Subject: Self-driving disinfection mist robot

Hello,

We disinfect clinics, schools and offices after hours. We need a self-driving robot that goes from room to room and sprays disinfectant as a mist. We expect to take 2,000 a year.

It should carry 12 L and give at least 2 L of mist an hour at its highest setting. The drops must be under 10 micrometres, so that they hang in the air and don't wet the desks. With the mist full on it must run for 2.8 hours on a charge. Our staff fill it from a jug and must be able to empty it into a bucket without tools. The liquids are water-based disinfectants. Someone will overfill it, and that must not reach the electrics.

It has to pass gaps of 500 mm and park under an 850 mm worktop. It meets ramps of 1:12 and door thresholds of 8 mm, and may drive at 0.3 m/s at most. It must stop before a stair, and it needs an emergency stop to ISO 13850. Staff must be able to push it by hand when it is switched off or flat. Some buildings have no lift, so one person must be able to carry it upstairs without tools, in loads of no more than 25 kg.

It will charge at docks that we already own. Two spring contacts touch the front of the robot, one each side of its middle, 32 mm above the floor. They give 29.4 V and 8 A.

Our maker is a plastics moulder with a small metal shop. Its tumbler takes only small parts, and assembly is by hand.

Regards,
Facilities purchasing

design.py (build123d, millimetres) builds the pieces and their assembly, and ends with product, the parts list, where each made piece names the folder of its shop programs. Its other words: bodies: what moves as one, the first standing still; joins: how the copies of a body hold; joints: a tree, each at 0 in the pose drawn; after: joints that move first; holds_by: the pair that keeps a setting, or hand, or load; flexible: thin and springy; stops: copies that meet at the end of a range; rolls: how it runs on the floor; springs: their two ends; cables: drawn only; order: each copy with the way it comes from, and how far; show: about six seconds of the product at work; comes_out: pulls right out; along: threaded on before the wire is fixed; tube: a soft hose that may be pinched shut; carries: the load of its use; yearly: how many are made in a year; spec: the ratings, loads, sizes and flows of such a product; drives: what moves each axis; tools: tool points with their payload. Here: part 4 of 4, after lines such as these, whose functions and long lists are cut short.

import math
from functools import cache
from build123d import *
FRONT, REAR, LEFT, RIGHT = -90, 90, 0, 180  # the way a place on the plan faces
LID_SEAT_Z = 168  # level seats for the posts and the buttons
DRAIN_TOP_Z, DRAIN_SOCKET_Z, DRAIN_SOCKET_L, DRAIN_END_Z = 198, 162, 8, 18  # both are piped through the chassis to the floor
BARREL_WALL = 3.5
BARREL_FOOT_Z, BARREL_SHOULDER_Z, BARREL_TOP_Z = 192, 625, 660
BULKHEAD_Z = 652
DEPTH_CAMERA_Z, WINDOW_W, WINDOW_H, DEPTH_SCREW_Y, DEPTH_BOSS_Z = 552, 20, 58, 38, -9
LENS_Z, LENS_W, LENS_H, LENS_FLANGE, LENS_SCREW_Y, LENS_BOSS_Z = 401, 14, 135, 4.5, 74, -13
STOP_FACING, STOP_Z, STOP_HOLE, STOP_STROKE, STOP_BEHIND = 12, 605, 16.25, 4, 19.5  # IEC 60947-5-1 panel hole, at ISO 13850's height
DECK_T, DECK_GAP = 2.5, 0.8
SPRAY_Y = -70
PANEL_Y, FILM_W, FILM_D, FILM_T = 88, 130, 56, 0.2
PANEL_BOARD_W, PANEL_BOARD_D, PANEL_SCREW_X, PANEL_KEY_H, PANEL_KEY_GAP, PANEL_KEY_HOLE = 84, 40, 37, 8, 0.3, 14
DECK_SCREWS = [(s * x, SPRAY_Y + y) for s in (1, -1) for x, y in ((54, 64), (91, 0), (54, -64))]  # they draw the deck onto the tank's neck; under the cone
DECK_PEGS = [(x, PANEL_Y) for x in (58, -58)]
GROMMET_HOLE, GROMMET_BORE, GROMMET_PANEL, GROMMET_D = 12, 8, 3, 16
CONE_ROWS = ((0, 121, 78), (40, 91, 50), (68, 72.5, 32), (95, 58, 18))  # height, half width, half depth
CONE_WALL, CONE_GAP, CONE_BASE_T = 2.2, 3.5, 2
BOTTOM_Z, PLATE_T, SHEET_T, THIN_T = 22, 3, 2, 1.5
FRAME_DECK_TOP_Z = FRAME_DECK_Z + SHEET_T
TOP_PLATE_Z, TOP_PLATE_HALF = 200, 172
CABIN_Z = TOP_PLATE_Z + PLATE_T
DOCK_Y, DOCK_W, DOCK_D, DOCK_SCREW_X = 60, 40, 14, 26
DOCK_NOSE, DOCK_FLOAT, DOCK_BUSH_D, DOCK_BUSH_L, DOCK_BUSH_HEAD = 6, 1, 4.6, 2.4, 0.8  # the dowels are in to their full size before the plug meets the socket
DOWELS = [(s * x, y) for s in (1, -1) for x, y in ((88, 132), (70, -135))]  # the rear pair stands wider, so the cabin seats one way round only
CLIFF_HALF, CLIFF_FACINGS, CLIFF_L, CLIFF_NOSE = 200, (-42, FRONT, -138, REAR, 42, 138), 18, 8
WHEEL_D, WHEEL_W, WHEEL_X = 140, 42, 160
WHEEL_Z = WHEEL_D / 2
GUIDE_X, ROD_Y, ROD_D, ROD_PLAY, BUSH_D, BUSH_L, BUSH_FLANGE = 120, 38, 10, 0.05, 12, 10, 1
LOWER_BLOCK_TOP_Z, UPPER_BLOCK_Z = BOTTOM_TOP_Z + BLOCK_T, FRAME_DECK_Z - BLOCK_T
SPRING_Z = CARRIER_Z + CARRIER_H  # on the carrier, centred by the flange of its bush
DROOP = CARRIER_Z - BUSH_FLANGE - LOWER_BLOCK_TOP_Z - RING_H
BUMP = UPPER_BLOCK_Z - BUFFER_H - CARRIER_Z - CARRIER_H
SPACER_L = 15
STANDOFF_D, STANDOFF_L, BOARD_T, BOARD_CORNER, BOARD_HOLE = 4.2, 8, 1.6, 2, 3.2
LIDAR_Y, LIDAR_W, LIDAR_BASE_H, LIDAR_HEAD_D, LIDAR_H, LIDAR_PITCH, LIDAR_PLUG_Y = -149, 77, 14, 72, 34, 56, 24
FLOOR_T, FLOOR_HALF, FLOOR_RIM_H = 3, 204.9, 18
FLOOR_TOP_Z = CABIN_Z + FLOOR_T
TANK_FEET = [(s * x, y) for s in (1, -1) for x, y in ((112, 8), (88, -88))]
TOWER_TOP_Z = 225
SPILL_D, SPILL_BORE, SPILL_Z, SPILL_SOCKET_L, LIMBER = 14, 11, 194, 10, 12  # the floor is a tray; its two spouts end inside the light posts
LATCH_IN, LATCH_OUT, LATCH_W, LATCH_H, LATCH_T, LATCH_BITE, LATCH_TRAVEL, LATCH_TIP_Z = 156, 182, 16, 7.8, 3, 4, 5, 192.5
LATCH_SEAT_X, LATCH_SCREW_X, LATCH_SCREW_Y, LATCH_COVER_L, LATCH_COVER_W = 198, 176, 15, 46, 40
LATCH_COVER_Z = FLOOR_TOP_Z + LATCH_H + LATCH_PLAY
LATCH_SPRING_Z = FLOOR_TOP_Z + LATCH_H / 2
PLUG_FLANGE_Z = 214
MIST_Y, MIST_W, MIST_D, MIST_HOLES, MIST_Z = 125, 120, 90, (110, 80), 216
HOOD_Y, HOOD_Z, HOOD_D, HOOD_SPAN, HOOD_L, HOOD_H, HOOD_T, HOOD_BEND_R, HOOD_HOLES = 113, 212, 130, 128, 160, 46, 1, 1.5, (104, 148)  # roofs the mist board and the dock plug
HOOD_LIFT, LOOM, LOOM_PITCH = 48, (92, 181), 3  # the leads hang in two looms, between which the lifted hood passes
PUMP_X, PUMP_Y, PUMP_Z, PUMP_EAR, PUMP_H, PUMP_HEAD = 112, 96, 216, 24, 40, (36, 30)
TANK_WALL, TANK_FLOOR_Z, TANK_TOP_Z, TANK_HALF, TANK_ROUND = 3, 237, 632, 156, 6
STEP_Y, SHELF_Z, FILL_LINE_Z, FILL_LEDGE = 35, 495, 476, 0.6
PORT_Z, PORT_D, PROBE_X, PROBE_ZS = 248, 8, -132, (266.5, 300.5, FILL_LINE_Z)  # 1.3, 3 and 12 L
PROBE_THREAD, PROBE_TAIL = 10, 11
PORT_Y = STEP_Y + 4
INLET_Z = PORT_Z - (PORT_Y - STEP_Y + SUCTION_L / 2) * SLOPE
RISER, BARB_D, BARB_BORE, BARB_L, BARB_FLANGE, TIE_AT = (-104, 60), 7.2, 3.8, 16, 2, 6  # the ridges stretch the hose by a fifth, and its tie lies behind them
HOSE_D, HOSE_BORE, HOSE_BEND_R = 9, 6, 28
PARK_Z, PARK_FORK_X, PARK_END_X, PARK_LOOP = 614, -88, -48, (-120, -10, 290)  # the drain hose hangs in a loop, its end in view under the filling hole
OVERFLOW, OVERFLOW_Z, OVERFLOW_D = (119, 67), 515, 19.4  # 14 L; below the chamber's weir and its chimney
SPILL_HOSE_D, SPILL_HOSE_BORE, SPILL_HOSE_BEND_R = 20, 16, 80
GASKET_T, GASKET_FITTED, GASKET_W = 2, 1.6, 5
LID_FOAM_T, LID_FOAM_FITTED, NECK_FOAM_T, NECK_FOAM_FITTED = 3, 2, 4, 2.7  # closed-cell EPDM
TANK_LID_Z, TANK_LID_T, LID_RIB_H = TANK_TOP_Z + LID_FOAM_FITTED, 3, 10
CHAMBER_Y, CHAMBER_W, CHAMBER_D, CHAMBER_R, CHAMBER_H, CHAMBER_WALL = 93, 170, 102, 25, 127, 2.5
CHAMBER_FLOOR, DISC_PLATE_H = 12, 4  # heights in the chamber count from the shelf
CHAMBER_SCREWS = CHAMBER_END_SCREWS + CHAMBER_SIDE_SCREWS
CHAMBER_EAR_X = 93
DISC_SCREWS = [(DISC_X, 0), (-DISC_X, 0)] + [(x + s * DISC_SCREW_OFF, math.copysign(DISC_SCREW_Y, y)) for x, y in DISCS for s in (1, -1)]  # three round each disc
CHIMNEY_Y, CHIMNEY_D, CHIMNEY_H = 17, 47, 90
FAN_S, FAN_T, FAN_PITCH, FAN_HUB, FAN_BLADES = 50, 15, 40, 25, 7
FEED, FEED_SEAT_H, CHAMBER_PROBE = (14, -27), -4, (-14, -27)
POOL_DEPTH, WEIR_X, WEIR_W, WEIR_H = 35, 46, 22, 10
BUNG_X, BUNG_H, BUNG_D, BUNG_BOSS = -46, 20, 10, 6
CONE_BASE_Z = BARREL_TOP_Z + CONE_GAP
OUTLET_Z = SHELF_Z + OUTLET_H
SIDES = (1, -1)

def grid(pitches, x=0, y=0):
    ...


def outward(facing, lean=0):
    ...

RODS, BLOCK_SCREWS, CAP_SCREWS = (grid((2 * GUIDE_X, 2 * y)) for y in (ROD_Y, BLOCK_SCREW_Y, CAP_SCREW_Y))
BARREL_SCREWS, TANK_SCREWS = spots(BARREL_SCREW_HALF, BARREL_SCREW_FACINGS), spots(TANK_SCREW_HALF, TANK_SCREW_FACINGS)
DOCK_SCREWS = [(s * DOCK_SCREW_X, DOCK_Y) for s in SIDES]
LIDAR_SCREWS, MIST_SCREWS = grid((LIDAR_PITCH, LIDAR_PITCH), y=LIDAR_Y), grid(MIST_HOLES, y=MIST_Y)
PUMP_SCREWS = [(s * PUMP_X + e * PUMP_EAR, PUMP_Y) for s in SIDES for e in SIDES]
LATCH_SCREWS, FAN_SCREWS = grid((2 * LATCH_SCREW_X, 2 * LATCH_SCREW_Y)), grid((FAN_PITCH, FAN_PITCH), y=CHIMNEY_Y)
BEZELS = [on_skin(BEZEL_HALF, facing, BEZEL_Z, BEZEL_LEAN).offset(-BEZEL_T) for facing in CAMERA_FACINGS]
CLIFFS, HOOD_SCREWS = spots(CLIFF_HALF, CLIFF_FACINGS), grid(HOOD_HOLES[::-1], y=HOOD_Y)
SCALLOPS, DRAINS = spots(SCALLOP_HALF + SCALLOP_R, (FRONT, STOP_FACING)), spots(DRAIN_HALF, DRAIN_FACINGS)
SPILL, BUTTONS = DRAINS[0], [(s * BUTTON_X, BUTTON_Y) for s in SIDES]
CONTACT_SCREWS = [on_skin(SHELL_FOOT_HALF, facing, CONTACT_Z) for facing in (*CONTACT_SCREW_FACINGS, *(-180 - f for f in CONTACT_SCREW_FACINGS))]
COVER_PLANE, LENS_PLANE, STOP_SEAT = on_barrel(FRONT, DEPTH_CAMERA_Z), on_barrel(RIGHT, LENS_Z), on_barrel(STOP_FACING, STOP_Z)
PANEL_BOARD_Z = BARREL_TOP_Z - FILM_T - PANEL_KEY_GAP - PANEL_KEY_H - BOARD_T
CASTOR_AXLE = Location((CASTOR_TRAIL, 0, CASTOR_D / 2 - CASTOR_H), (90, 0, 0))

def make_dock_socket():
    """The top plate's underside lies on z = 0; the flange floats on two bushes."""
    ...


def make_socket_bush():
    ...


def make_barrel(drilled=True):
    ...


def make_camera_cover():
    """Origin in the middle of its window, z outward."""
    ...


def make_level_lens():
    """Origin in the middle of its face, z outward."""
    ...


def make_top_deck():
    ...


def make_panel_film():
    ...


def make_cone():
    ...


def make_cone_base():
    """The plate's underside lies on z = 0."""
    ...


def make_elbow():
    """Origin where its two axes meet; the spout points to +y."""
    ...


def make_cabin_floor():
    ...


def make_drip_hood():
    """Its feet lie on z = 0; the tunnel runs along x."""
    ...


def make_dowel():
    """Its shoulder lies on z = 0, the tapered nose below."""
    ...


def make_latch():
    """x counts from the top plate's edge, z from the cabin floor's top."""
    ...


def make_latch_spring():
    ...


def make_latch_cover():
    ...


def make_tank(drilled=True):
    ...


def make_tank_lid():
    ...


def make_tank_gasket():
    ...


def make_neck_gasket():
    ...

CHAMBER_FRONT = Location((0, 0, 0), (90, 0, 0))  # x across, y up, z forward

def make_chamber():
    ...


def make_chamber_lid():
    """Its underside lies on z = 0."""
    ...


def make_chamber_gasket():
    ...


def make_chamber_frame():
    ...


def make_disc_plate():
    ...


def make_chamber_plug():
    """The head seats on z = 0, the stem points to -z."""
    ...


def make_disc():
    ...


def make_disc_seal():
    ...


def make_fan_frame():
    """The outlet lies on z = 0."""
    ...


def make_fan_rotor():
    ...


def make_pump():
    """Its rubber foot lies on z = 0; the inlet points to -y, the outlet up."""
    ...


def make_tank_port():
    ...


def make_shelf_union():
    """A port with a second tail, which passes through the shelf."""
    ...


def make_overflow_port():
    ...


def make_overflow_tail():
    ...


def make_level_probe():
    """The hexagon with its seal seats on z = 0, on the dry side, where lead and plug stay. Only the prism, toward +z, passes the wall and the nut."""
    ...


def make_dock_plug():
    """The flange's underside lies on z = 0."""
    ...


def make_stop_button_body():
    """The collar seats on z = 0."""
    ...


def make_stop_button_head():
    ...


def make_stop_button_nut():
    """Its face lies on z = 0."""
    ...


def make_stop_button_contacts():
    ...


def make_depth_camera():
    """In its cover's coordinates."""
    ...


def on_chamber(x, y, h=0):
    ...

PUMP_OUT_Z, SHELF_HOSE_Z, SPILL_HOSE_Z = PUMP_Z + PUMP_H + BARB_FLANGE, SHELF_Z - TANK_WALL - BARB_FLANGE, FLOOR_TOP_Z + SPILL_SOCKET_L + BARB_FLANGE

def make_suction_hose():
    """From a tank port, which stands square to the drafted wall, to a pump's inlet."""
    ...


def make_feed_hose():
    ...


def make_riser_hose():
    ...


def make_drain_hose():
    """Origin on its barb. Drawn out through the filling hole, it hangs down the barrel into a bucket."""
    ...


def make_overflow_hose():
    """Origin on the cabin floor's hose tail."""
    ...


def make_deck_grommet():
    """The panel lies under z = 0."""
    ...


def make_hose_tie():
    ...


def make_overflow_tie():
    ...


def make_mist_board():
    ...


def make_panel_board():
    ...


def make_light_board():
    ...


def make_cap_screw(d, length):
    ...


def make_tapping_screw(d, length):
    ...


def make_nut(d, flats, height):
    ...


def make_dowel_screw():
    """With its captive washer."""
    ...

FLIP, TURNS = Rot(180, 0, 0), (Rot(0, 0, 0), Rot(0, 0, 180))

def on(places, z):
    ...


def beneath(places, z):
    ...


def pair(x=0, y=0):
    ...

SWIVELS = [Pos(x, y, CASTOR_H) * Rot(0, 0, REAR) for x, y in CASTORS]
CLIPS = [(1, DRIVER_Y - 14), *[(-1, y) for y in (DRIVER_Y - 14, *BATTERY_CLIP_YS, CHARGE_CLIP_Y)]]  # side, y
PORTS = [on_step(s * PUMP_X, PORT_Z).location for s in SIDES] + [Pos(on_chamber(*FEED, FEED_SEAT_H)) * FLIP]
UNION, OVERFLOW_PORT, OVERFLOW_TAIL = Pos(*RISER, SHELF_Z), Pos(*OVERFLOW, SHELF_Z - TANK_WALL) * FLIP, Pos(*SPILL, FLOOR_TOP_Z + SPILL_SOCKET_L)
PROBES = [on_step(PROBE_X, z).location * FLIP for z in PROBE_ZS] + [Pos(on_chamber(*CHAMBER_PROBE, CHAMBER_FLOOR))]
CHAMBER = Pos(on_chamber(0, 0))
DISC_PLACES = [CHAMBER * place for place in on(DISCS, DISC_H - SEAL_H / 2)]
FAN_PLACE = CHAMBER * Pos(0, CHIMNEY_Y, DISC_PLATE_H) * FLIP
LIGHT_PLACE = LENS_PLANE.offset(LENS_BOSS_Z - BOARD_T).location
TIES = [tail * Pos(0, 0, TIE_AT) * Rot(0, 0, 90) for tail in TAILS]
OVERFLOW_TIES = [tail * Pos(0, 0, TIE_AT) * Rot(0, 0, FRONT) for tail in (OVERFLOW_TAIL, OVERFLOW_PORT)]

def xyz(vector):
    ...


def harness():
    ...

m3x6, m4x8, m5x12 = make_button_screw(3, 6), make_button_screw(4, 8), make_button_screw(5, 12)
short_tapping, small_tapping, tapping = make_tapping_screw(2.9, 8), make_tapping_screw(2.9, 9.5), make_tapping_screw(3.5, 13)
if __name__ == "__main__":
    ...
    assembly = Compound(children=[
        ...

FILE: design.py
        Pos(0, DOCK_Y, TOP_PLATE_Z) * make_dock_socket(),  # Dock socket-1
        *[place * make_socket_bush() for place in on(DOCK_SCREWS, TOP_PLATE_Z)],  # Socket bush
        *[place * m3x6 for place in beneath(DOCK_SCREWS, TOP_PLATE_Z - DOCK_BUSH_L - DOCK_BUSH_HEAD)],  # Socket screw
        Pos(0, 0, 0) * make_cabin_floor(),  # Cabin floor-1
        *[place * make_dowel() for place in on(DOWELS, CABIN_Z)],  # Dowel
        *[place * make_dowel_screw() for place in on(DOWELS, FLOOR_TOP_Z)],  # Dowel screw
        *[turn * Pos(TOP_PLATE_HALF, 0, FLOOR_TOP_Z) * make_latch() for turn in TURNS],  # Latch
        *[turn * Pos(LATCH_OUT, 0, LATCH_SPRING_Z) * Rot(0, 90, 0) * make_latch_spring() for turn in TURNS],  # Latch spring
        *[place * make_latch_cover() for place in on(pair(LATCH_SCREW_X), LATCH_COVER_Z)],  # Latch cover
        *[place * small_tapping for place in on(LATCH_SCREWS, LATCH_COVER_Z + THIN_T)],  # Latch screw
        Pos(0, DOCK_Y, PLUG_FLANGE_Z) * make_dock_plug(),  # Dock plug-1
        *[place * small_tapping for place in on(DOCK_SCREWS, PLUG_FLANGE_Z + 3)],  # Dock plug screw
        Pos(0, MIST_Y, MIST_Z) * make_mist_board(),  # Mist board-1
        *[place * small_tapping for place in on(MIST_SCREWS, MIST_Z + BOARD_T)],  # Mist board screw
        Pos(0, HOOD_Y, HOOD_Z) * Rot(0, 0, 90) * make_drip_hood(),  # Drip hood-1
        *[place * short_tapping for place in on(HOOD_SCREWS, HOOD_Z + HOOD_T)],  # Hood screw
        *[Pos(s * PUMP_X, PUMP_Y, PUMP_Z) * make_pump() for s in SIDES],  # Pump
        *[place * tapping for place in on(PUMP_SCREWS, PUMP_Z + 4)],  # Pump screw
        Pos(0, 0, 0) * make_tank(),  # Tank-1
        *[place * make_tapping_screw(4.2, 13) for place in beneath(TANK_FEET, TOWER_TOP_Z - FLOOR_T)],  # Tank foot screw
        *[place * make_tank_port() for place in PORTS],  # Tank port
        UNION * make_shelf_union(),  # Shelf union-1
        OVERFLOW_PORT * make_overflow_port(),  # Overflow port-1
        OVERFLOW_TAIL * make_overflow_tail(),  # Overflow tail-1
        *[place * make_level_probe() for place in PROBES],  # Level probe
        *[place * Pos(0, 0, wall) * make_nut(8, 13, 4) for place, wall in zip(PROBES, (TANK_WALL,) * 3 + (CHAMBER_WALL,))],  # Probe nut
        CHAMBER * Pos(0, 0, (GASKET_FITTED - GASKET_T) / 2) * make_chamber_gasket(),  # Chamber gasket-1
        CHAMBER * make_chamber(),  # Chamber-1
        CHAMBER * Pos(0, 0, -TANK_WALL - PLATE_T) * make_chamber_frame(),  # Chamber frame-1
        *[CHAMBER * place * make_tapping_screw(3.5, 16) for place in beneath(CHAMBER_SCREWS, -TANK_WALL - PLATE_T)],  # Chamber screw
        *[place * make_disc_seal() for place in DISC_PLACES],  # Disc seal
        *[place * make_disc() for place in DISC_PLACES],  # Atomizing disc
        CHAMBER * Pos(0, 0, DISC_PLATE_H) * make_disc_plate(),  # Disc plate-1
        *[CHAMBER * place * small_tapping for place in beneath(DISC_SCREWS, DISC_PLATE_H)],  # Disc plate screw
        FAN_PLACE * make_fan_frame(),  # Fan frame-1
        FAN_PLACE * make_fan_rotor(),  # Fan rotor-1
        *[CHAMBER * place * make_cap_screw(3, 20) for place in beneath(FAN_SCREWS, DISC_PLATE_H - FAN_T)],  # Fan screw
        CHAMBER * Pos(0, 0, CHAMBER_H) * make_chamber_lid(),  # Chamber lid-1
        *[CHAMBER * place * small_tapping for place in on(pair(CHAMBER_EAR_X), CHAMBER_H + CHAMBER_WALL)],  # Chamber lid screw
        CHAMBER * CHAMBER_FRONT * Pos(BUNG_X, BUNG_H, CHAMBER_D / 2 + BUNG_BOSS) * make_chamber_plug(),  # Chamber plug-1
        *[Pos(s * PUMP_X, PORT_Y, INLET_Z) * make_suction_hose() for s in SIDES],  # Suction hose
        Pos(PUMP_X, PUMP_Y, PUMP_OUT_Z) * make_feed_hose(),  # Feed hose-1
        Pos(-PUMP_X, PUMP_Y, PUMP_OUT_Z) * make_riser_hose(),  # Riser hose-1
        Pos(*RISER, SHELF_Z + BARB_FLANGE) * make_drain_hose(),  # Drain hose-1
        *[place * make_hose_tie() for place in TIES],  # Hose tie
        Pos(*SPILL, SPILL_HOSE_Z) * make_overflow_hose(),  # Overflow hose-1
        *[place * make_overflow_tie() for place in OVERFLOW_TIES],  # Overflow tie
        Pos(0, 0, TANK_TOP_Z + (LID_FOAM_FITTED - LID_FOAM_T) / 2) * make_tank_gasket(),  # Tank gasket-1
        Pos(0, 0, 0) * make_tank_lid(),  # Tank lid-1
        *[place * tapping for place in on(TANK_SCREWS, TANK_LID_Z + TANK_LID_T)],  # Tank lid screw
        Pos(0, SPRAY_Y, BARREL_TOP_Z - DECK_T - NECK_FOAM_T) * make_neck_gasket(),  # Neck gasket-1
        Pos(0, 0, 0) * make_barrel(),  # Barrel-1
        *[place * tapping for place in on(BARREL_SCREWS, BULKHEAD_Z)],  # Barrel screw
        STOP_SEAT.location * make_stop_button_body(),  # Stop button body-1
        STOP_SEAT.location * make_stop_button_head(),  # Stop button head-1
        STOP_SEAT.offset(-BARREL_WALL - 0.2).location * make_stop_button_nut(),  # Stop button nut-1
        STOP_SEAT.location * make_stop_button_contacts(),  # Stop button contacts-1
        LENS_PLANE.location * make_level_lens(),  # Level lens-1
        LIGHT_PLACE * make_light_board(),  # Light board-1
        *[LIGHT_PLACE * place * short_tapping for place in beneath(pair(y=LENS_SCREW_Y), 0)],  # Light board screw
        COVER_PLANE.location * make_camera_cover(),  # Camera cover-1

        COVER_PLANE.location * make_depth_camera(),  # Depth camera-1
        *[COVER_PLANE.location * place * small_tapping for place in beneath(pair(y=DEPTH_SCREW_Y), DEPTH_BOSS_Z - 3)],  # Depth camera screw
        Pos(0, 0, 0) * make_top_deck(),  # Top deck-1
        *[place * make_tapping_screw(2.9, 13) for place in on(DECK_SCREWS, BULKHEAD_Z + 2)],  # Deck screw
        *[place * make_deck_grommet() for place in on(DECK_PEGS, BULKHEAD_Z - BARREL_WALL + GROMMET_PANEL)],  # Deck grommet
        Pos(0, PANEL_Y, PANEL_BOARD_Z) * make_panel_board(),  # Panel board-1
        *[Pos(0, PANEL_Y, 0) * place * short_tapping for place in beneath(pair(PANEL_SCREW_X), PANEL_BOARD_Z)],  # Panel board screw
        Pos(0, PANEL_Y, BARREL_TOP_Z - FILM_T) * make_panel_film(),  # Panel film-1
        Pos(0, SPRAY_Y, CONE_BASE_Z) * make_cone_base(),  # Cone base-1
        Pos(0, SPRAY_Y, CONE_BASE_Z + CONE_BASE_T) * make_cone(),  # Cone-1
        Pos(0, SPRAY_Y, OUTLET_Z) * make_elbow(),  # Elbow-1
    ])


# The product

WHEEL_SIDES = ("left", "right")
X, Y, Z = [1, 0, 0], [0, 1, 0], [0, 0, 1]
ABOVE, BELOW, AHEAD, BEHIND = Z, [0, 0, -1], [0, -1, 0], Y
WHITE, BLACK_COAT = "#eceadf plastic", "black paint"
SPEED = 246


def copies(name, *numbers):
    """copies("Pin", 4) is Pin-1 to Pin-4; copies("Pin", 3, 4) is Pin-3 to Pin-4."""
    first, last = (1, *numbers)[-2:] if numbers else (1, 1)
    return [f"{name}-{k}" for k in range(first, last + 1)]


def nth(k, *names):
    return [f"{name}-{k}" for name in names]


def made(name, material, finish, **more):
    return {name: {"folder": name.lower().replace(" ", "_"), "material": material, "finish": finish, **more}}


def bought(sold_as, parts):
    """A bought unit and its parts: name, material, finish, grams, and what else there is to say."""
    return {name: {"bought": sold_as, "material": material, "finish": finish, "grams": grams, **(more[0] if more else {})} for name, material, finish, grams, *more in parts}


def standard(sold_as, *names, **more):
    return {name: {"bought": sold_as, **more} for name in names}


def threads(male, d, pitch, places, *spans):
    return {"threads": [{"male": male, "d": d, "pitch": pitch, "from": [x, y, a], "to": [x, y, b]} for x, y in places for a, b in spans]}


def push_button(name, action):
    return bought(f"panel push button 16 mm, {action}, flush, 3 A", [
        (f"{name} body", "stainless steel 304", "stainless steel", 13.7, threads(True, 16, 1, MIDDLE, (0, -15))), (f"{name} cap", "stainless steel 304", "stainless steel", 2.3),
        (f"{name} nut", "nickel brass", "nickel", 2.4, threads(False, 16, 1, MIDDLE, (-2, -5)))])


def put(names, way=None, travel=30, **more):
    return {"put": [names] if isinstance(names, str) else names, **({"from": xyz(way), "travel": travel} if way else {}), **more}


def group(name, steps, way, travel):
    return [{"group": name, "steps": steps}, put("@" + name, way, travel)]


MIDDLE = [(0, 0)]
STEEL, SILICONE_HOSE = "mild steel S235", "silicone hose 6 x 9, 60 Shore A"
MOTOR_FIXED = ("Motor axle", "Motor stator", "Motor windings", "Motor encoder", "Motor brake")
MOTOR_TURNING = ("Motor hub", "Motor cover", "Motor magnets", "Motor code ring", "Motor brake disc", "Tyre")
CASTOR_WHEELS = {f"castor {k} {side}": (f"Castor {side} wheel-{k}", k) for k in range(1, 5) for side in WHEEL_SIDES}
CABIN_COPIES = {
    "Cabin floor": 1, "Dowel": 4, "Dowel screw": 4, "Latch spring": 2, "Latch cover": 2, "Latch screw": 4, "Dock plug": 1, "Dock plug screw": 2, "Mist board": 1,
    "Mist board screw": 4, "Pump": 2, "Pump screw": 4, "Tank": 1, "Tank foot screw": 4, "Tank port": len(PORTS), "Level probe": 4, "Probe nut": 4, "Chamber gasket": 1, "Chamber": 1, "Chamber screw": len(CHAMBER_SCREWS),
    "Disc seal": 4, "Atomizing disc": 4, "Disc plate": 1, "Disc plate screw": len(DISC_SCREWS), "Fan frame": 1, "Fan screw": 4, "Chamber lid": 1, "Chamber lid screw": 2, "Chamber plug": 1, "Suction hose": 2,
    "Feed hose": 1, "Riser hose": 1, "Drain hose": 1, "Hose tie": len(TIES), "Tank gasket": 1, "Tank lid": 1, "Tank lid screw": len(TANK_SCREWS), "Neck gasket": 1, "Barrel": 1, "Barrel screw": 6, "Level lens": 1,
    "Light board": 1, "Light board screw": 2, "Camera cover": 1, "Depth camera": 1, "Depth camera screw": 2, "Top deck": 1, "Deck screw": len(DECK_SCREWS), "Deck grommet": 2, "Panel board": 1, "Panel board screw": 2, "Panel film": 1,
    "Cone base": 1, "Cone": 1, "Elbow": 1, "Drip hood": 1, "Hood screw": 4, "Overflow hose": 1, "Overflow tie": 2, "Stop button body": 1, "Stop button nut": 1, "Stop button contacts": 1,
    "Chamber frame": 1, "Shelf union": 1, "Overflow port": 1, "Overflow tail": 1}


def both(name, k, first=0):
    """The two copies of a piece that belong to side or unit k."""
    return copies(name, first + 2 * k - 1, first + 2 * k)


def castor_steps(k):
    return group(f"castor {k}", [
        put(nth(k, "Castor bracket")),
        put(nth(k, "Pillar", "Tray spacer"), ABOVE), put(nth(k, "Pillar screw", "Spacer screw"), BELOW, 15),
        put(nth(k, "Castor stem", "Castor hood", "Castor left wheel", "Castor right wheel"), BELOW, 60), put(nth(k, "Castor nut"), ABOVE, 20)], ABOVE, 100)


def wheel_steps(k):
    out = [SIDES[k - 1], 0, 0]
    motor = nth(k, *MOTOR_FIXED, *MOTOR_TURNING) + both("Hub bearing inner ring", k) + both("Hub bearing outer ring", k)
    carrier = group(f"carrier {k}", [
        put(nth(k, "Wheel carrier")), put(both("Guide bush", k), BELOW, 12), put(both("Guide bush", k, 4), ABOVE, 12),
        put(motor, out, 40), put(nth(k, "Axle cap"), BELOW, 10), put(both("Axle cap screw", k), BELOW, 20)], ABOVE, 100)
    return group(f"wheel unit {k}", [
        put(nth(k, "Guide block")), put(both("Guide rod", k), ABOVE, 10), put(both("Rod screw", k), BELOW, 20), put(both("Droop ring", k), ABOVE, 120),
        *carrier, put(both("Wheel spring", k), ABOVE, 45),
        *group(f"bridge {k}", [put(nth(k + 2, "Guide block")), put(nth(k, "Bump stop"), BELOW, 12)], ABOVE, 40), put(both("Rod screw", k, 4), ABOVE, 20)], ABOVE, 40)


def camera_steps(k):
    seat = BEZELS[k - 1]
    return group(f"camera {k}", [put(nth(k, "Camera bezel")), put(nth(k, "Base camera"), -seat.z_dir, 15), put(both("Camera screw", k), -seat.z_dir, 12)], seat.z_dir, 20)


def contact_steps(k):
    steps = [put(nth(k, "Charging contact"), outward(FRONT + 30 * SIDES[k - 1]), 20)]
    for n in (2 * k - 1, 2 * k):
        way = CONTACT_SCREWS[n - 1].z_dir
        stack = nth(n, "Contact sleeve", "Contact washer") + (nth(k, "Ring terminal", "Spring washer") if n % 2 else []) + nth(n, "Contact nut")
        steps += [put(nth(n, "Contact screw"), way, 20), *[put(copy, -way, 15) for copy in stack]]
    return steps


def chassis_steps():
    front = group("front shell", [put("Front shell-1"), *camera_steps(1), *contact_steps(1), *contact_steps(2)], AHEAD, 170)
    rear = group("rear shell", [put("Rear shell-1"), *camera_steps(2), *camera_steps(3)], BEHIND, 260)
    lid = group("base lid", [
        put("Base lid-1"), *[put(nth(1, f"{kind} button body", f"{kind} button cap"), ABOVE) for kind in ("Push", "Release")], put(nth(1, "Push button nut", "Release button nut"), BELOW),
        put(copies("Drain pipe", 2), BELOW, 15), put(copies("Slot post", 4), ABOVE, 15),
        *group("top plate", [put("Top plate-1"), put(["Dock socket-1", *copies("Socket bush", 2)], BELOW, 10), put(copies("Socket screw", 2), BELOW, 10)], ABOVE, 30)], ABOVE, 150)
    return [
        put("Bottom plate-1"), put(copies("Hatch nut", 4), ABOVE, 5), put(copies("Cliff sensor", len(CLIFFS)), ABOVE, 15), put(copies("Cliff sensor nut", len(CLIFFS)), BELOW, 10),
        *[step for k in range(1, 5) for step in castor_steps(k)], put(copies("Bracket screw", 8), BELOW, 15), put(copies("Bracket nut", 8), ABOVE, 12),
        *wheel_steps(1), *wheel_steps(2), put(copies("Block screw", 4), BELOW, 15),
        *group("strap", [put("Battery strap-1"), put("Battery pad-1", BELOW, 80)], ABOVE, 140), put(copies("Strap screw", 4), BELOW, 15), put(copies("Strap nut", 4), ABOVE, 12),
        *group("electronics", [
            put("Board tray-1"), put(copies("Standoff", 8) + copies("Driver nut", 4) + copies("Speaker nut", 4), BELOW, 10),
            *[put(nth(k, "Cable clip"), [s, 0, 0], 10) for k, (s, _) in enumerate(CLIPS, 1)], put(nth(1, "Power board", "Computer", "Wheel driver", "Speaker"), ABOVE),
            put(copies("Board screw", 8) + copies("Driver screw", 4) + copies("Speaker screw", 4), ABOVE, 10)], ABOVE, 60),
        put(copies("Spacer screw", 5, 8), ABOVE, 12),
        *group("deck", [
            put("Frame deck-1"), put(copies("Converter nut", 2), ABOVE, 5), put("Mist converter-1", BELOW, 10), put(copies("Converter screw", 2), BELOW, 10),
            put(nth(1, "Lidar base", "Lidar head"), ABOVE), put(copies("Lidar screw", 4), BELOW, 10), put("Lidar gasket-1", ABOVE, 40)], ABOVE, 40), put(copies("Block screw", 5, 8), ABOVE, 15),
        *front, put(copies("Shell screw", 4), ABOVE, 15), *rear, put(copies("Shell screw", 5, 8), ABOVE, 15),
        *lid, put(copies("Post screw", 4), ABOVE, 60),
        put("Battery-1", BELOW, 80), put("Battery hatch-1", BELOW, 30), put(copies("Hatch screw", 4), BELOW, 10)]


def cabin_steps():
    dry_side = PORTS[0].z_axis.direction
    chamber = group("chamber", [
        put("Chamber-1"), put("Tank port-3", BELOW, 10), put("Level probe-4", BELOW, 35), put("Probe nut-4", ABOVE, 130),
        put("Chamber lid-1", ABOVE, 70), put(copies("Chamber lid screw", 2), ABOVE, 12), put("Chamber plug-1", AHEAD, 12)], ABOVE, 160)
    tank = group("tank", [
        put("Tank-1"), put(copies("Tank port", 2), dry_side, 10), put("Shelf union-1", ABOVE, 25), put("Overflow port-1", BELOW, 10),
        put(copies("Level probe", 3), dry_side, 20), put(copies("Probe nut", 3), -dry_side, 20),
        put("Chamber gasket-1", ABOVE, 145), *chamber, put("Chamber frame-1", BELOW, 25), put(copies("Chamber screw", len(CHAMBER_SCREWS)), BELOW, 18),
        *[step for k in range(1, 5) for step in group(f"disc {k}", [put(nth(k, "Disc seal", "Atomizing disc"))], BELOW, 25)],
        put("Disc plate-1", BELOW, 25), put(copies("Disc plate screw", len(DISC_SCREWS)), BELOW, 20), put(nth(1, "Fan frame", "Fan rotor"), BELOW, 20), put(copies("Fan screw", 4), BELOW, 22),
        put("Drain hose-1", ABOVE, 20), put("Hose tie-9", in_place="tied"),
        put("Tank gasket-1", ABOVE, 10), put("Tank lid-1", ABOVE, 140), put(copies("Tank lid screw", len(TANK_SCREWS)), ABOVE, 15)], ABOVE, 30)
    barrel = group("barrel", [
        put("Barrel-1"), put(copies("Deck grommet", 2), ABOVE, 10),
        put(nth(1, "Stop button body", "Stop button head", "Stop button contacts"), STOP_SEAT.z_dir, 25), put("Stop button nut-1", -STOP_SEAT.z_dir, 20),
        *group("level light", [put("Level lens-1"), put("Light board-1", -LENS_PLANE.z_dir, 10), put(copies("Light board screw", 2), -LENS_PLANE.z_dir, 10)], -LENS_PLANE.z_dir, 15)], ABOVE, 480)
    camera = group("depth camera", [put("Camera cover-1"), put("Depth camera-1", -COVER_PLANE.z_dir, 15), put(copies("Depth camera screw", 2), -COVER_PLANE.z_dir, 12)], COVER_PLANE.z_dir, 60)
    return [
        put("Cabin floor-1"), put("Overflow tail-1", ABOVE, 12), put(copies("Dowel", 4), BELOW, 10), put(copies("Dowel screw", 4), ABOVE, 12),
        put(copies("Latch", 2), ABOVE, 30), put(copies("Latch spring", 2), ABOVE, 15), put(copies("Latch cover", 2), ABOVE, 10), put(copies("Latch screw", 4), ABOVE, 12),
        put(nth(1, "Dock plug", "Mist board"), ABOVE), put(copies("Dock plug screw", 2) + copies("Mist board screw", 4), ABOVE, 12),
        *tank, put(copies("Tank foot screw", 4), BELOW, 35),
        put(copies("Suction hose", 2), BEHIND, 20), put(copies("Pump", 2), path=[[0, 16, 0], [0, 0, 10], [0, 140, 0]]), put(copies("Pump screw", 4), ABOVE, 15),
        put(nth(1, "Feed hose", "Riser hose", "Overflow hose"), in_place="threaded"), put(copies("Hose tie", 8) + copies("Overflow tie", 2), in_place="tied"),
        # The mist board is plugged up while it lies open; then the hood comes in between the looms, over the leads, and is lowered.
        put("Drip hood-1", path=[[0, 0, HOOD_LIFT], [0, 170, 0]]), put(copies("Hood screw", 4), ABOVE, 12),
        *barrel, put(copies("Barrel screw", 6), ABOVE, 15), *camera,
        *group("top deck", [put("Top deck-1"), put("Neck gasket-1", BELOW, 15), put("Panel board-1", BELOW, 10), put(copies("Panel board screw", 2), BELOW, 10), put("Panel film-1", ABOVE, 10)], ABOVE, 30),
        put(copies("Deck screw", len(DECK_SCREWS)), ABOVE, 18)]


product = {
    "name": "Mist disinfection robot",
    "yearly": 2000,
    "pieces": {
        **made("Bottom plate", STEEL, BLACK_COAT), **made("Frame deck", STEEL, BLACK_COAT), **made("Top plate", STEEL, BLACK_COAT), **made("Battery hatch", STEEL, BLACK_COAT),
        **made("Board tray", "steel DC01", "zinc steel"), **made("Castor bracket", STEEL, "zinc steel"), **made("Battery strap", "steel DC01", "zinc steel"),
        **made("Axle cap", "aluminium 6061-T6", "aluminium"), **made("Latch cover", "stainless steel 304", "stainless steel"), **made("Disc plate", "stainless steel 304", "stainless steel"),
        **made("Drip hood", "stainless steel 304", "stainless steel"), **made("Chamber frame", "stainless steel 304", "stainless steel"),
        **made("Drain pipe", "PVC", WHITE), **made("Lidar gasket", "foam", "dark grey foam"),
        **made("Pillar", "free-cutting steel 11SMnPb30", "zinc steel"), **made("Slot post", "free-cutting steel 11SMnPb30", "blackened steel"),
        **made("Guide rod", "stainless steel 303", "stainless steel"), **made("Dowel", "stainless steel 303", "stainless steel"),
        **made("Guide block", "aluminium 6061-T6", "aluminium"), **made("Wheel carrier", "aluminium 6061-T6", "aluminium"),
        **made("Wheel spring", "spring steel", "blackened steel"), **made("Latch spring", "stainless steel 304", "stainless steel"),
        **made("Charging contact", "brass C260", "brass"), **made("Battery pad", "foam", "dark grey foam"),
        **made("Front shell", "ABS", WHITE), **made("Rear shell", "ABS", WHITE), **made("Base lid", "ABS", WHITE), **made("Camera bezel", "ABS", "#77797a plastic"),
        **made("Barrel", "ABS", WHITE), **made("Camera cover", "ABS", WHITE), **made("Level lens", "PC", "#7a4cf0 plastic"), **made("Top deck", "ABS", "#3b86a8 plastic"),
        **made("Panel film", "PET", "#3b86a8 plastic", flexible=True), **made("Cabin floor", "ABS", "black plastic"), **made("Latch", "acetal (POM)", "black plastic"),
        **made("Cone", "PP", "#d3dedd plastic"), **made("Cone base", "PP", "#24292c plastic"), **made("Elbow", "PP", "#d3dedd plastic"),
        **made("Tank", "PP", "#dfe5e3 plastic"), **made("Tank lid", "PP", "#dfe5e3 plastic"), **made("Chamber", "PP", "#b9c4c8 plastic"), **made("Chamber lid", "PP", "#b9c4c8 plastic"),
        **made("Tank gasket", "foam", "dark grey foam"), **made("Neck gasket", "foam", "dark grey foam"), **made("Chamber gasket", "silicone", "grey rubber"), **made("Chamber plug", "silicone", "red rubber"),
        **made("Power board", "FR4", "green plastic"), **made("Mist board", "FR4", "green plastic"), **made("Panel board", "FR4", "green plastic"), **made("Light board", "FR4", "white plastic"),
        **bought("brushless hub motor 140 mm, 24 V 100 W, 3 N m, with Hall sensors, 4096-count encoder and spring-applied brake 2 N m, 24 V 4 W, wound for battery supply", [
            ("Motor axle", "steel C45", "zinc steel", 80), ("Motor stator", "electrical steel", "steel", 520), ("Motor windings", "copper", "copper", 260), ("Motor encoder", "FR4", "green plastic", 12),
            ("Hub bearing inner ring", "bearing steel 100Cr6", "steel", 13), ("Hub bearing outer ring", "bearing steel 100Cr6", "steel", 17), ("Motor code ring", "ferrite", "black plastic", 9),
            ("Motor magnets", "NdFeB on a steel ring", "nickel", 210), ("Motor hub", "aluminium A380", "dark grey paint", 220), ("Motor cover", "aluminium A380", "dark grey paint", 105), ("Tyre", "rubber", "black rubber", 175),
            ("Motor brake", "steel and copper", "zinc steel", 205), ("Motor brake disc", "steel with friction lining", "dark grey paint", 15)]),
        **bought("narrow twin-wheel robot castor, wheels 75, 43 wide, 86 high, stem M10 x 15, 50 kg", [
            ("Castor stem", "zinc steel", "zinc steel", 23.3, threads(True, 10, 1.5, MIDDLE, (0, 15))), ("Castor hood", "PA6", "black plastic", 50),
            ("Castor left wheel", "PA6", "black plastic", 42), ("Castor right wheel", "PA6", "black plastic", 42)]),
        **bought("infrared floor sensor M8, 5 V 20 mA, diffuse, 2 to 40 mm, mounted from behind, with lead and plug", [("Cliff sensor", "nickel brass", "nickel", 7, threads(True, 8, 1.25, MIDDLE, (-CLIFF_NOSE, 0)))]),
        **bought("flanged plain bush 10 x 12 x 10, flange 18, plastic", [("Guide bush", "filled PA6 with solid lubricant", "dark grey plastic", 0.71)]),
        **bought("rubber buffer ring 9.6 x 20 x 10, 70 Shore A", [("Droop ring", "rubber NBR", "black rubber", 3)]),
        **bought("rubber bump stop 20 x 25, M6 x 10 stud", [("Bump stop", "rubber NBR", "black rubber", 14, threads(True, 6, 1, MIDDLE, (0, 10)))]),
        **bought("hexagon standoff M4 x 15, female-female, 7 across flats, brass", [("Tray spacer", "brass", "brass", 4.18, threads(False, 4, 0.7, MIDDLE, (0, SPACER_L / 2), (SPACER_L, SPACER_L / 2)))]),
        **bought("lithium-ion battery pack 7S 25.2 V 21 Ah, 30 A, with protection board, thermistor and XT60 socket", [("Battery", "cells in a PVC sleeve", "#2456a6 plastic", 2900)]),
        **bought("two-axis brushless servo driver 24 V, 2 x 15 A, CAN, with isolated enable input", [("Wheel driver", "aluminium", "black paint", 430)]),
        **bought("potted buck-boost converter, 18 to 36 V in, 24 V 8 A out, trimmed to 25.2 V, 96%, with leads and plugs", [("Mist converter", "aluminium", "aluminium", 260)]),
        **bought("single-board navigation computer 12 V 15 W with Wi-Fi, IMU, CAN, USB and audio amplifier", [("Computer", "FR4 with aluminium heat sink", "dark grey plastic", 110)]),
        **bought("voice speaker 52 mm square, 8 ohm, 5 W, with plug", [("Speaker", "zinc steel", "zinc steel", 106)]),
        **bought("360 degree lidar 5 V 2 W, 12 m, 10 Hz", [
            ("Lidar base", "PC", "black plastic", 120, threads(False, 3, 0.5, grid((LIDAR_PITCH, LIDAR_PITCH)), (0, 6))), ("Lidar head", "PC", "black plastic", 70)]),
        **bought("USB marker camera module 5 V 1 W with infrared lamps", [("Base camera", "FR4 and glass", "black plastic", 12)]),
        **bought("USB depth camera 5 V 2 W", [("Depth camera", "aluminium and glass", "black plastic", 45)]),
        **bought("floating blind-mate drawer connector socket, 2 x 15 A and 12 signals", [("Dock socket", "PBT-GF30", "black plastic", 16), ("Socket bush", "stainless steel 303", "stainless steel", 0.5)]),
        **bought("blind-mate drawer connector plug, 2 x 15 A and 12 signals", [("Dock plug", "PBT-GF30", "black plastic", 20)]),
        **bought("bare ring terminal 2.5 mm2, M4", [("Ring terminal", "copper, tinned", "tin", 1.2)]),
        **bought("brass spacer sleeve 4.2 x 6.4 x 3.2", [("Contact sleeve", "brass", "brass", 0.5)]),
        **bought("large washer ISO7093 M4, 12 x 1, brass", [("Contact washer", "brass", "brass", 0.84)]),
        **bought("spring lock washer M4, DIN 127 B, 4.1 x 7.6 x 0.9", [("Spring washer", "spring steel", "zinc steel", 0.19)]),
        **bought("short-body emergency stop button 16 mm, 40 mm head, twist release, 2 NC 3 A, IP65", [
            ("Stop button body", "PA6", "yellow plastic", 5, threads(True, 16, 1, MIDDLE, (-9, -0.5))), ("Stop button head", "PA6", "red plastic", 8),
            ("Stop button nut", "PA6", "grey plastic", 1, threads(False, 16, 1, MIDDLE, (-4, 0))), ("Stop button contacts", "PA6", "grey plastic", 4)]),
        **push_button("Push button", "momentary"), **push_button("Release button", "latching"),
        **bought("ultrasonic atomizing disc 20 mm, 1.7 MHz, 30 W, 650 mL/h, glass-faced, in its silicone seal", [("Atomizing disc", "ceramic", "gold", 3), ("Disc seal", "silicone", "black rubber", 2)]),
        **bought("axial fan 50 x 50 x 15, 12 V 3 W, 32 m3/h, 100 Pa, IP55", [("Fan frame", "PBT-GF30", "black plastic", 18.6), ("Fan rotor", "PBT-GF30", "dark grey plastic", 12.8)]),
        **bought("diaphragm pump 24 V 8 W, 1.5 L/min, PP head with FKM valves, on a rubber foot", [("Pump", "PP", "dark grey plastic", 130)]),
        **bought("spin-weld hose barb 6 mm, PP", [("Tank port", "PP", "white plastic", 1)]),
        **bought("spin-weld double hose barb 6 mm, PP", [("Shelf union", "PP", "white plastic", 1.2)]),
        **bought("spin-weld hose barb 16 mm, PP", [("Overflow port", "PP", "white plastic", 2.5)]),
        **bought("barbed hose tail 16 mm with solvent spigot, PVC", [("Overflow tail", "PVC", "grey plastic", 4.5)]),
        **bought("optical level probe M8, mounted from outside, 5 V, open collector, with FKM seal", [("Level probe", "PPSU", "clear", 4, threads(True, 8, 1.25, MIDDLE, (0, PROBE_THREAD)))]),
        **bought("thin hexagon nut M8, 13 across flats, PVDF", [("Probe nut", "PVDF", "white plastic", 0.7, threads(False, 8, 1.25, MIDDLE, (0, 4)))]),
        **bought(SILICONE_HOSE + ", 40 long", [("Suction hose", "silicone", "white rubber", 2, {"tube": HOSE_D})]),
        **bought(SILICONE_HOSE + ", 265 long", [("Feed hose", "silicone", "white rubber", 11, {"tube": HOSE_D})]),
        **bought(SILICONE_HOSE + ", 240 long", [("Riser hose", "silicone", "white rubber", 10, {"tube": HOSE_D})]),
        **bought(SILICONE_HOSE + ", 800 long", [("Drain hose", "silicone", "white rubber", 33, {"tube": HOSE_D})]),
        **bought("silicone hose 16 x 20, 60 Shore A, 285 long", [("Overflow hose", "silicone", "white rubber", 38, {"tube": SPILL_HOSE_D})]),
        **bought("cable tie 2.5 x 100, polypropylene, 50 N", [("Hose tie", "PP", "white plastic", 0.3, {"flexible": True})]),  # the drain hose's lies in the tank, wet with disinfectant
        **bought("cable tie 2.5 x 150, nylon, 80 N", [("Overflow tie", "PA66", "white plastic", 0.4, {"flexible": True})]),
        **bought("edge clip for 2 mm sheet, with cable tie", [("Cable clip", "PA66", "black plastic", 1)]),
        **bought("rubber grommet for a 12 mm hole, 12 x 8, 3 mm panel", [("Deck grommet", "rubber", "black rubber", 1.03, {"flexible": True})]),
        **bought("button head socket screw M4 x 8 with captive 12 mm washer, A2", [("Dowel screw", "stainless steel 304", "stainless steel", 2, threads(True, 4, 0.7, MIDDLE, (0, -7)))]),
        # Metric screws that have no lock nut go in with medium threadlocker.
        **standard("ISO7380 M3x6", "Board screw", "Speaker screw", "Lidar screw", "Socket screw"), **standard("ISO4762 M3x20", "Fan screw"),
        **standard("ISO7380 M4x8", "Driver screw", "Spacer screw", "Converter screw"),
        **standard("ISO7380 M5x8", "Hatch screw"), **standard("ISO7380 M5x12", "Block screw", "Strap screw"), **standard("ISO7380 M5x14", "Bracket screw"), **standard("ISO7380 M5x16", "Rod screw"),
        **standard("ISO7380 M6x12", "Pillar screw"), **standard("ISO7380 M6x20", "Axle cap screw"), **standard("ISO4762 M6x55", "Post screw"),
        **standard("TAPPING 2.9x8", "Light board screw", "Panel board screw", "Hood screw"), **standard("TAPPING 4.2x13", "Tank foot screw"),
        **standard("TAPPING 2.9x9.5", "Camera screw", "Latch screw", "Dock plug screw", "Mist board screw", "Disc plate screw", "Depth camera screw"),
        **standard("TAPPING 2.9x9.5", "Chamber lid screw", material="stainless steel 316", finish="stainless steel"),
        **standard("TAPPING 2.9x13", "Deck screw", material="stainless steel 316", finish="stainless steel"),
        **standard("TAPPING 3.5x13", "Shell screw", "Pump screw", "Tank lid screw", "Barrel screw"), **standard("TAPPING 3.5x16", "Chamber screw"),
        **standard("ISO10642 M4x16", "Contact screw", finish="brass"), **standard("ISO10511 M4", "Contact nut", finish="brass"), **standard("ISO4035 M8", "Cliff sensor nut"),
        **standard("ISO7040 M5", "Bracket nut", "Strap nut"), **standard("ISO7040 M10", "Castor nut"),
        **standard("STANDOFF M3x8", "Standoff"), **standard("CLINCH M3", "Speaker nut"), **standard("CLINCH M4", "Driver nut", "Converter nut"), **standard("CLINCH M5", "Hatch nut"),
    },
    "bodies": {
        "chassis": ["Bottom plate-1"],
        **{f"{side} carrier": nth(k, "Wheel carrier", "Axle cap", *MOTOR_FIXED) + both("Guide bush", k) + both("Guide bush", k, 4) + both("Axle cap screw", k) + both("Hub bearing inner ring", k)
           for k, side in enumerate(WHEEL_SIDES, 1)},
        **{f"{side} wheel": nth(k, *MOTOR_TURNING) + both("Hub bearing outer ring", k) for k, side in enumerate(WHEEL_SIDES, 1)},
        **{f"castor {k}": nth(k, "Castor hood") for k in range(1, 5)}, **{name: [copy] for name, (copy, _) in CASTOR_WHEELS.items()},
        "lidar head": ["Lidar head-1"], "stop button": ["Stop button head-1"], "start button": ["Push button cap-1"], "release button": ["Release button cap-1"],
        "cabin": [copy for name, count in CABIN_COPIES.items() for copy in copies(name, count)],
        "left latch": ["Latch-1"], "right latch": ["Latch-2"], "fan rotor": ["Fan rotor-1"],
    },
    "joins": [
        *[[bush, f"Wheel carrier-{k}", "press"] for k in (1, 2) for bush in both("Guide bush", k) + both("Guide bush", k, 4)],
        *[[f"Droop ring-{k}", f"Guide rod-{k}", "press"] for k in range(1, 5)],
        *[[insert, "Board tray-1", "press"] for insert in copies("Standoff", 8) + copies("Driver nut", 4) + copies("Speaker nut", 4)],
        *[[nut, "Bottom plate-1", "press"] for nut in copies("Hatch nut", 4)], *[[clip, "Board tray-1", "clamp"] for clip in copies("Cable clip", len(CLIPS))],
        *[[nut, "Frame deck-1", "press"] for nut in copies("Converter nut", 2)], *[[pipe, "Base lid-1", "glue"] for pipe in copies("Drain pipe", 2)],
        ["Battery pad-1", "Battery strap-1", "glue"], ["Neck gasket-1", "Top deck-1", "glue"], ["Lidar gasket-1", "Frame deck-1", "glue"], ["Overflow tail-1", "Cabin floor-1", "glue"],
        *[join for grommet in copies("Deck grommet", 2) for join in ([grommet, "Barrel-1", "snap"], [grommet, "Top deck-1", "press"])],
        ["Camera bezel-1", "Front shell-1", "glue"], ["Camera bezel-2", "Rear shell-1", "glue"], ["Camera bezel-3", "Rear shell-1", "glue"],
        ["Camera cover-1", "Barrel-1", "glue"], ["Level lens-1", "Barrel-1", "glue"], ["Panel film-1", "Top deck-1", "glue"],
        *[[port, "Tank-1", "weld"] for port in copies("Tank port", 2) + nth(1, "Shelf union", "Overflow port")], ["Tank port-3", "Chamber-1", "weld"], ["Chamber plug-1", "Chamber-1", "press"],
        *[[f"Hose tie-{k}", hose, "clamp"] for k, hose in enumerate(("Suction hose-1",) * 2 + ("Suction hose-2",) * 2 + ("Feed hose-1",) * 2 + ("Riser hose-1",) * 2 + ("Drain hose-1",), 1)],
        *[[hose, barb, "press"] for hose, barbs in (("Suction hose-1", ("Tank port-1", "Pump-1")), ("Suction hose-2", ("Tank port-2", "Pump-2")), ("Feed hose-1", ("Pump-1", "Tank port-3")),
                                                     ("Riser hose-1", ("Pump-2", "Shelf union-1")), ("Drain hose-1", ("Shelf union-1",)), ("Overflow hose-1", ("Overflow port-1", "Overflow tail-1"))) for barb in barbs],
        *[[tie, "Overflow hose-1", "clamp"] for tie in copies("Overflow tie", 2)],
        ["Cone-1", "Cone base-1", "weld"], ["Elbow-1", "Cone base-1", "weld"],
        ["Cone base-1", "Top deck-1", "rests"],
    ],
    "joints": [
        *[{"name": f"{side} suspension", "type": "slide", "on": "chassis", "moves": f"{side} carrier", "at": [s * GUIDE_X, 0, WHEEL_Z], "axis": Z, "range": [-DROOP, BUMP]} for s, side in zip(SIDES, WHEEL_SIDES)],
        *[{"name": f"{side} wheel", "type": "hinge", "on": f"{side} carrier", "moves": f"{side} wheel", "at": [s * WHEEL_X, 0, WHEEL_Z], "axis": X} for s, side in zip(SIDES, WHEEL_SIDES)],
        *[{"name": f"swivel {k}", "type": "hinge", "on": "chassis", "moves": f"castor {k}", "at": xyz(place.position), "axis": Z} for k, place in enumerate(SWIVELS, 1)],
        *[{"name": name, "type": "hinge", "on": f"castor {k}", "moves": name, "at": xyz((SWIVELS[k - 1] * CASTOR_AXLE).position), "axis": X} for name, (_, k) in CASTOR_WHEELS.items()],
        {"name": "lidar", "type": "hinge", "on": "chassis", "moves": "lidar head", "at": [0, LIDAR_Y, FRAME_DECK_TOP_Z + LIDAR_BASE_H], "axis": Z},
        {"name": "stop", "type": "slide", "on": "cabin", "moves": "stop button", "at": xyz(STOP_SEAT.origin), "axis": xyz(-STOP_SEAT.z_dir), "range": [0, STOP_STROKE]},
        *[{"name": name, "type": "slide", "on": "chassis", "moves": f"{name} button", "at": [x, y, LID_SEAT_Z], "axis": BELOW, "range": [0, 2.5]} for name, (x, y) in zip(("start", "release"), BUTTONS)],
        {"name": "cabin lift", "type": "slide", "on": "chassis", "moves": "cabin", "at": [0, 0, CABIN_Z], "axis": Z, "range": [0, 30], "comes_out": True, "holds_by": "hand", "after": {f"{side} latch": LATCH_TRAVEL for side in WHEEL_SIDES}},
        *[{"name": f"{side} latch", "type": "slide", "on": "cabin", "moves": f"{side} latch", "at": [s * TOP_PLATE_HALF, 0, LATCH_SPRING_Z], "axis": [s, 0, 0], "range": [0, LATCH_TRAVEL]} for s, side in zip(SIDES, WHEEL_SIDES)],
        {"name": "fan", "type": "hinge", "on": "cabin", "moves": "fan rotor", "at": xyz(FAN_PLACE.position), "axis": Z},
    ],
    "stops": [
        *[stop for k, side in enumerate(WHEEL_SIDES, 1) for stop in (
            {"joint": f"{side} suspension", "at": -DROOP, "between": nth(2 * k, "Guide bush", "Droop ring")}, {"joint": f"{side} suspension", "at": BUMP, "between": nth(k, "Wheel carrier", "Bump stop")},
            {"joint": f"{side} latch", "at": 0, "between": [f"Latch-{k}", "Cabin floor-1"]}, {"joint": f"{side} latch", "at": LATCH_TRAVEL, "between": [f"Latch-{k}", "Cabin floor-1"]})],
        {"joint": "cabin lift", "at": 0, "between": ["Cabin floor-1", "Top plate-1"]},
    ],
    "springs": [
        *[{"copy": f"Wheel spring-{k}", "from": [f"{WHEEL_SIDES[x < 0]} carrier", [x, y, SPRING_Z]], "to": ["chassis", [x, y, UPPER_BLOCK_Z]]} for k, (x, y) in enumerate(RODS, 1)],
        *[{"copy": f"Latch spring-{k}", "from": [f"{side} latch", [s * LATCH_OUT, 0, LATCH_SPRING_Z]], "to": ["cabin", [s * LATCH_SEAT_X, 0, LATCH_SPRING_Z]]} for k, (s, side) in enumerate(zip(SIDES, WHEEL_SIDES), 1)],
    ],
    "drives": [
        *[{"joint": f"{side} wheel", "by": nth(k, "Motor stator", "Motor magnets"), "rated": 3, "peak": 7, "speed": SPEED, "brake": True} for k, side in enumerate(WHEEL_SIDES, 1)],
    ],
    "rolls": {"along": AHEAD, "wheels": [*[[f"{side} wheel", f"Tyre-{k}"] for k, side in enumerate(WHEEL_SIDES, 1)], *[[name, copy] for name, (copy, _) in CASTOR_WHEELS.items()]]},
    "tools": [{"on": "Tank-1", "at": [0, -55, (TANK_FLOOR_Z + FILL_LINE_Z) / 2], "payload_kg": 12}],
    "carries": [{"on": ["Tank-1"], "newtons": 120}],

    # Rails. Every sheathed cable holds both poles, and its signals; the light and panel boards have single wires.
    # BAT 25.2 V (29.4 V full): battery, 30 A, to power board J1 and its 20 A fuse. The dock's 29.4 V 8 A come from the two contacts to J4 and reach BAT through an ideal diode, which charges a flat pack and leaves the contacts dead off the dock.
    # DRIVE 25.2 V 17 A: BAT through the 30 A relay K1, which closes after a precharge and is watched for welding. J2 feeds the wheel driver (2 x 15 A), J3 the mist converter (7 A on a flat pack). The driver is set to draw 10 A at most, and to speed up and slow down at 0.5 m/s2.
    # MIST 25.2 V 8 A, of which 6 A are used: the mist converter holds it from 21 to 29.4 V of DRIVE; through the dock connector to the mist board.
    # Stop button, two channels through the dock connector to J5, so that it also stops with the cabin off: one feeds the coils of K1 and of the brakes, the other the driver's enable input (J11). The controller reads both.
    # Brakes, 2 N m and 0.17 A each (J9, J10, joining the motor cables at the driver): springs close them within 30 ms of a stop, a cliff signal or a loss of power. Their 57 N stop the full robot in 40 mm with all castors down, and hold it on 8 degrees.
    # Release button (J8), latching, changeover: for pushing, it takes the battery off the stop circuit and puts it on the brakes' coils, also when the robot is stopped, off or too flat to run. The buzzer sounds meanwhile.
    # 12 V 5 A, of which 2.5 A are used: converter on the power board, which its controller switches on and off when the start button is held; J6, to the computer. Its USB ports give 5 V to the lidar, the three base cameras and, through the dock connector, the depth camera; its amplifier drives the speaker.
    # 5 V 1 A: converter on the power board, always on, for its controller, the buzzer, the input of the start button (J7) and, switched, the six cliff sensors (J12 to J17), on whose signal the controller drops the driver's enable and the brakes.
    # Wheel motors, 100 W and 8 A peak each: phases, Hall sensors, encoder and brake in one cable through the hollow axle to the wheel driver, which takes CAN from the computer.
    # Mist board, on MIST: a class E stage for each disc (1.3 A), tuned to it by its current, switches for the feed and drain pumps (0.35 A) and, on its own 12 V, for the fan; its 5 V feed the four level probes, the light board and the panel board.
    # Plugs differ by series or pin count wherever their supply pins differ. Power board: XH2 brakes, XH3 cliff sensors, XH4 computer, PH2 start, PH3 release, PH4 stop, VH2 enable, XT30 outlets and a male XT30 inlet. Mist board: XH2 discs, XH3 probes and light, XH4 panel, PH2 pumps, PH3 fan, VH4 dock.
    "cables": harness(),
    "order": [
        {"group": "chassis", "steps": chassis_steps()}, *cabin_steps(),
        # As seen from the cabin while it is lowered: the top plate's edge cams both latches aside, and they click back under it.
        put("@chassis", BELOW, 40, aside={f"Latch-{k}": [s * LATCH_TRAVEL, 0, 0] for k, s in enumerate(SIDES, 1)}),
        {"group": "spray assembly", "steps": [put("Cone base-1"), put("Elbow-1", BELOW, 15), put("Cone-1", ABOVE, 10)]},
        put("@spray assembly", ABOVE, 140),
    ],
    "show": [
        {"light": True, "seconds": 0.3},
        {"move": {"roll": 300, "lidar": 1080, "fan": 2160}, "seconds": 1.1, "steady": True},
        {"move": {"roll": 380, "left suspension": 8, "right suspension": 8, "lidar": 1380, "fan": 2760}, "seconds": 0.3, "steady": True},
        {"move": {"roll": 460, "left suspension": 0, "right suspension": 0, "lidar": 1680, "fan": 3360}, "seconds": 0.3, "steady": True},
        {"move": {"lidar": 2280, "fan": 4560}, "seconds": 0.6, "steady": True},
        {"move": {"roll": 420, "lidar": 2880, "fan": 5760} | {f"swivel {k}": 180 for k in range(1, 5)}, "seconds": 0.6},
        {"move": {"roll": 0, "lidar": 5760, "fan": 11520}, "seconds": 2.9, "steady": True},
    ],
    "spec": {
        "size": [430, 430, 760], "grams": 28000, "volts": 25.2, "watts": 180, "run_hours": 2.8,
        "flows": [
            {"of": "water", "bar": 0.03, "in": [PUMP_X, 0, PORT_Z], "out": [PUMP_X, PUMP_Y - 5, INLET_Z], "bore": 3},
            {"of": "water", "bar": 0.3, "in": [PUMP_X, PUMP_Y, PUMP_OUT_Z], "out": list(on_chamber(*FEED, CHAMBER_FLOOR + POOL_DEPTH)), "bore": 3},
            {"of": "water", "bar": 0.3, "in": [-PUMP_X, PUMP_Y, PUMP_OUT_Z], "out": [PARK_END_X - 3, SPRAY_Y, PARK_Z], "bore": 3},
            {"of": "water", "bar": 0.03, "in": [*OVERFLOW, OVERFLOW_Z - 3], "out": [*SPILL, SPILL_Z + 3], "bore": SPILL_BORE},
            *[{"of": "water", "bar": 0.003, "in": [x, y, SPILL_Z - 3], "out": [x, y, DRAIN_END_Z + 3], "bore": SPILL_BORE} for x, y in DRAINS],
            {"of": "air", "bar": 0.001, "in": list(on_chamber(0, CHIMNEY_Y, CHAMBER_FLOOR)), "out": [0, SPRAY_Y, CONE_BASE_Z + CONE_ROWS[-1][0] - 5], "bore": 25}],
    },
}
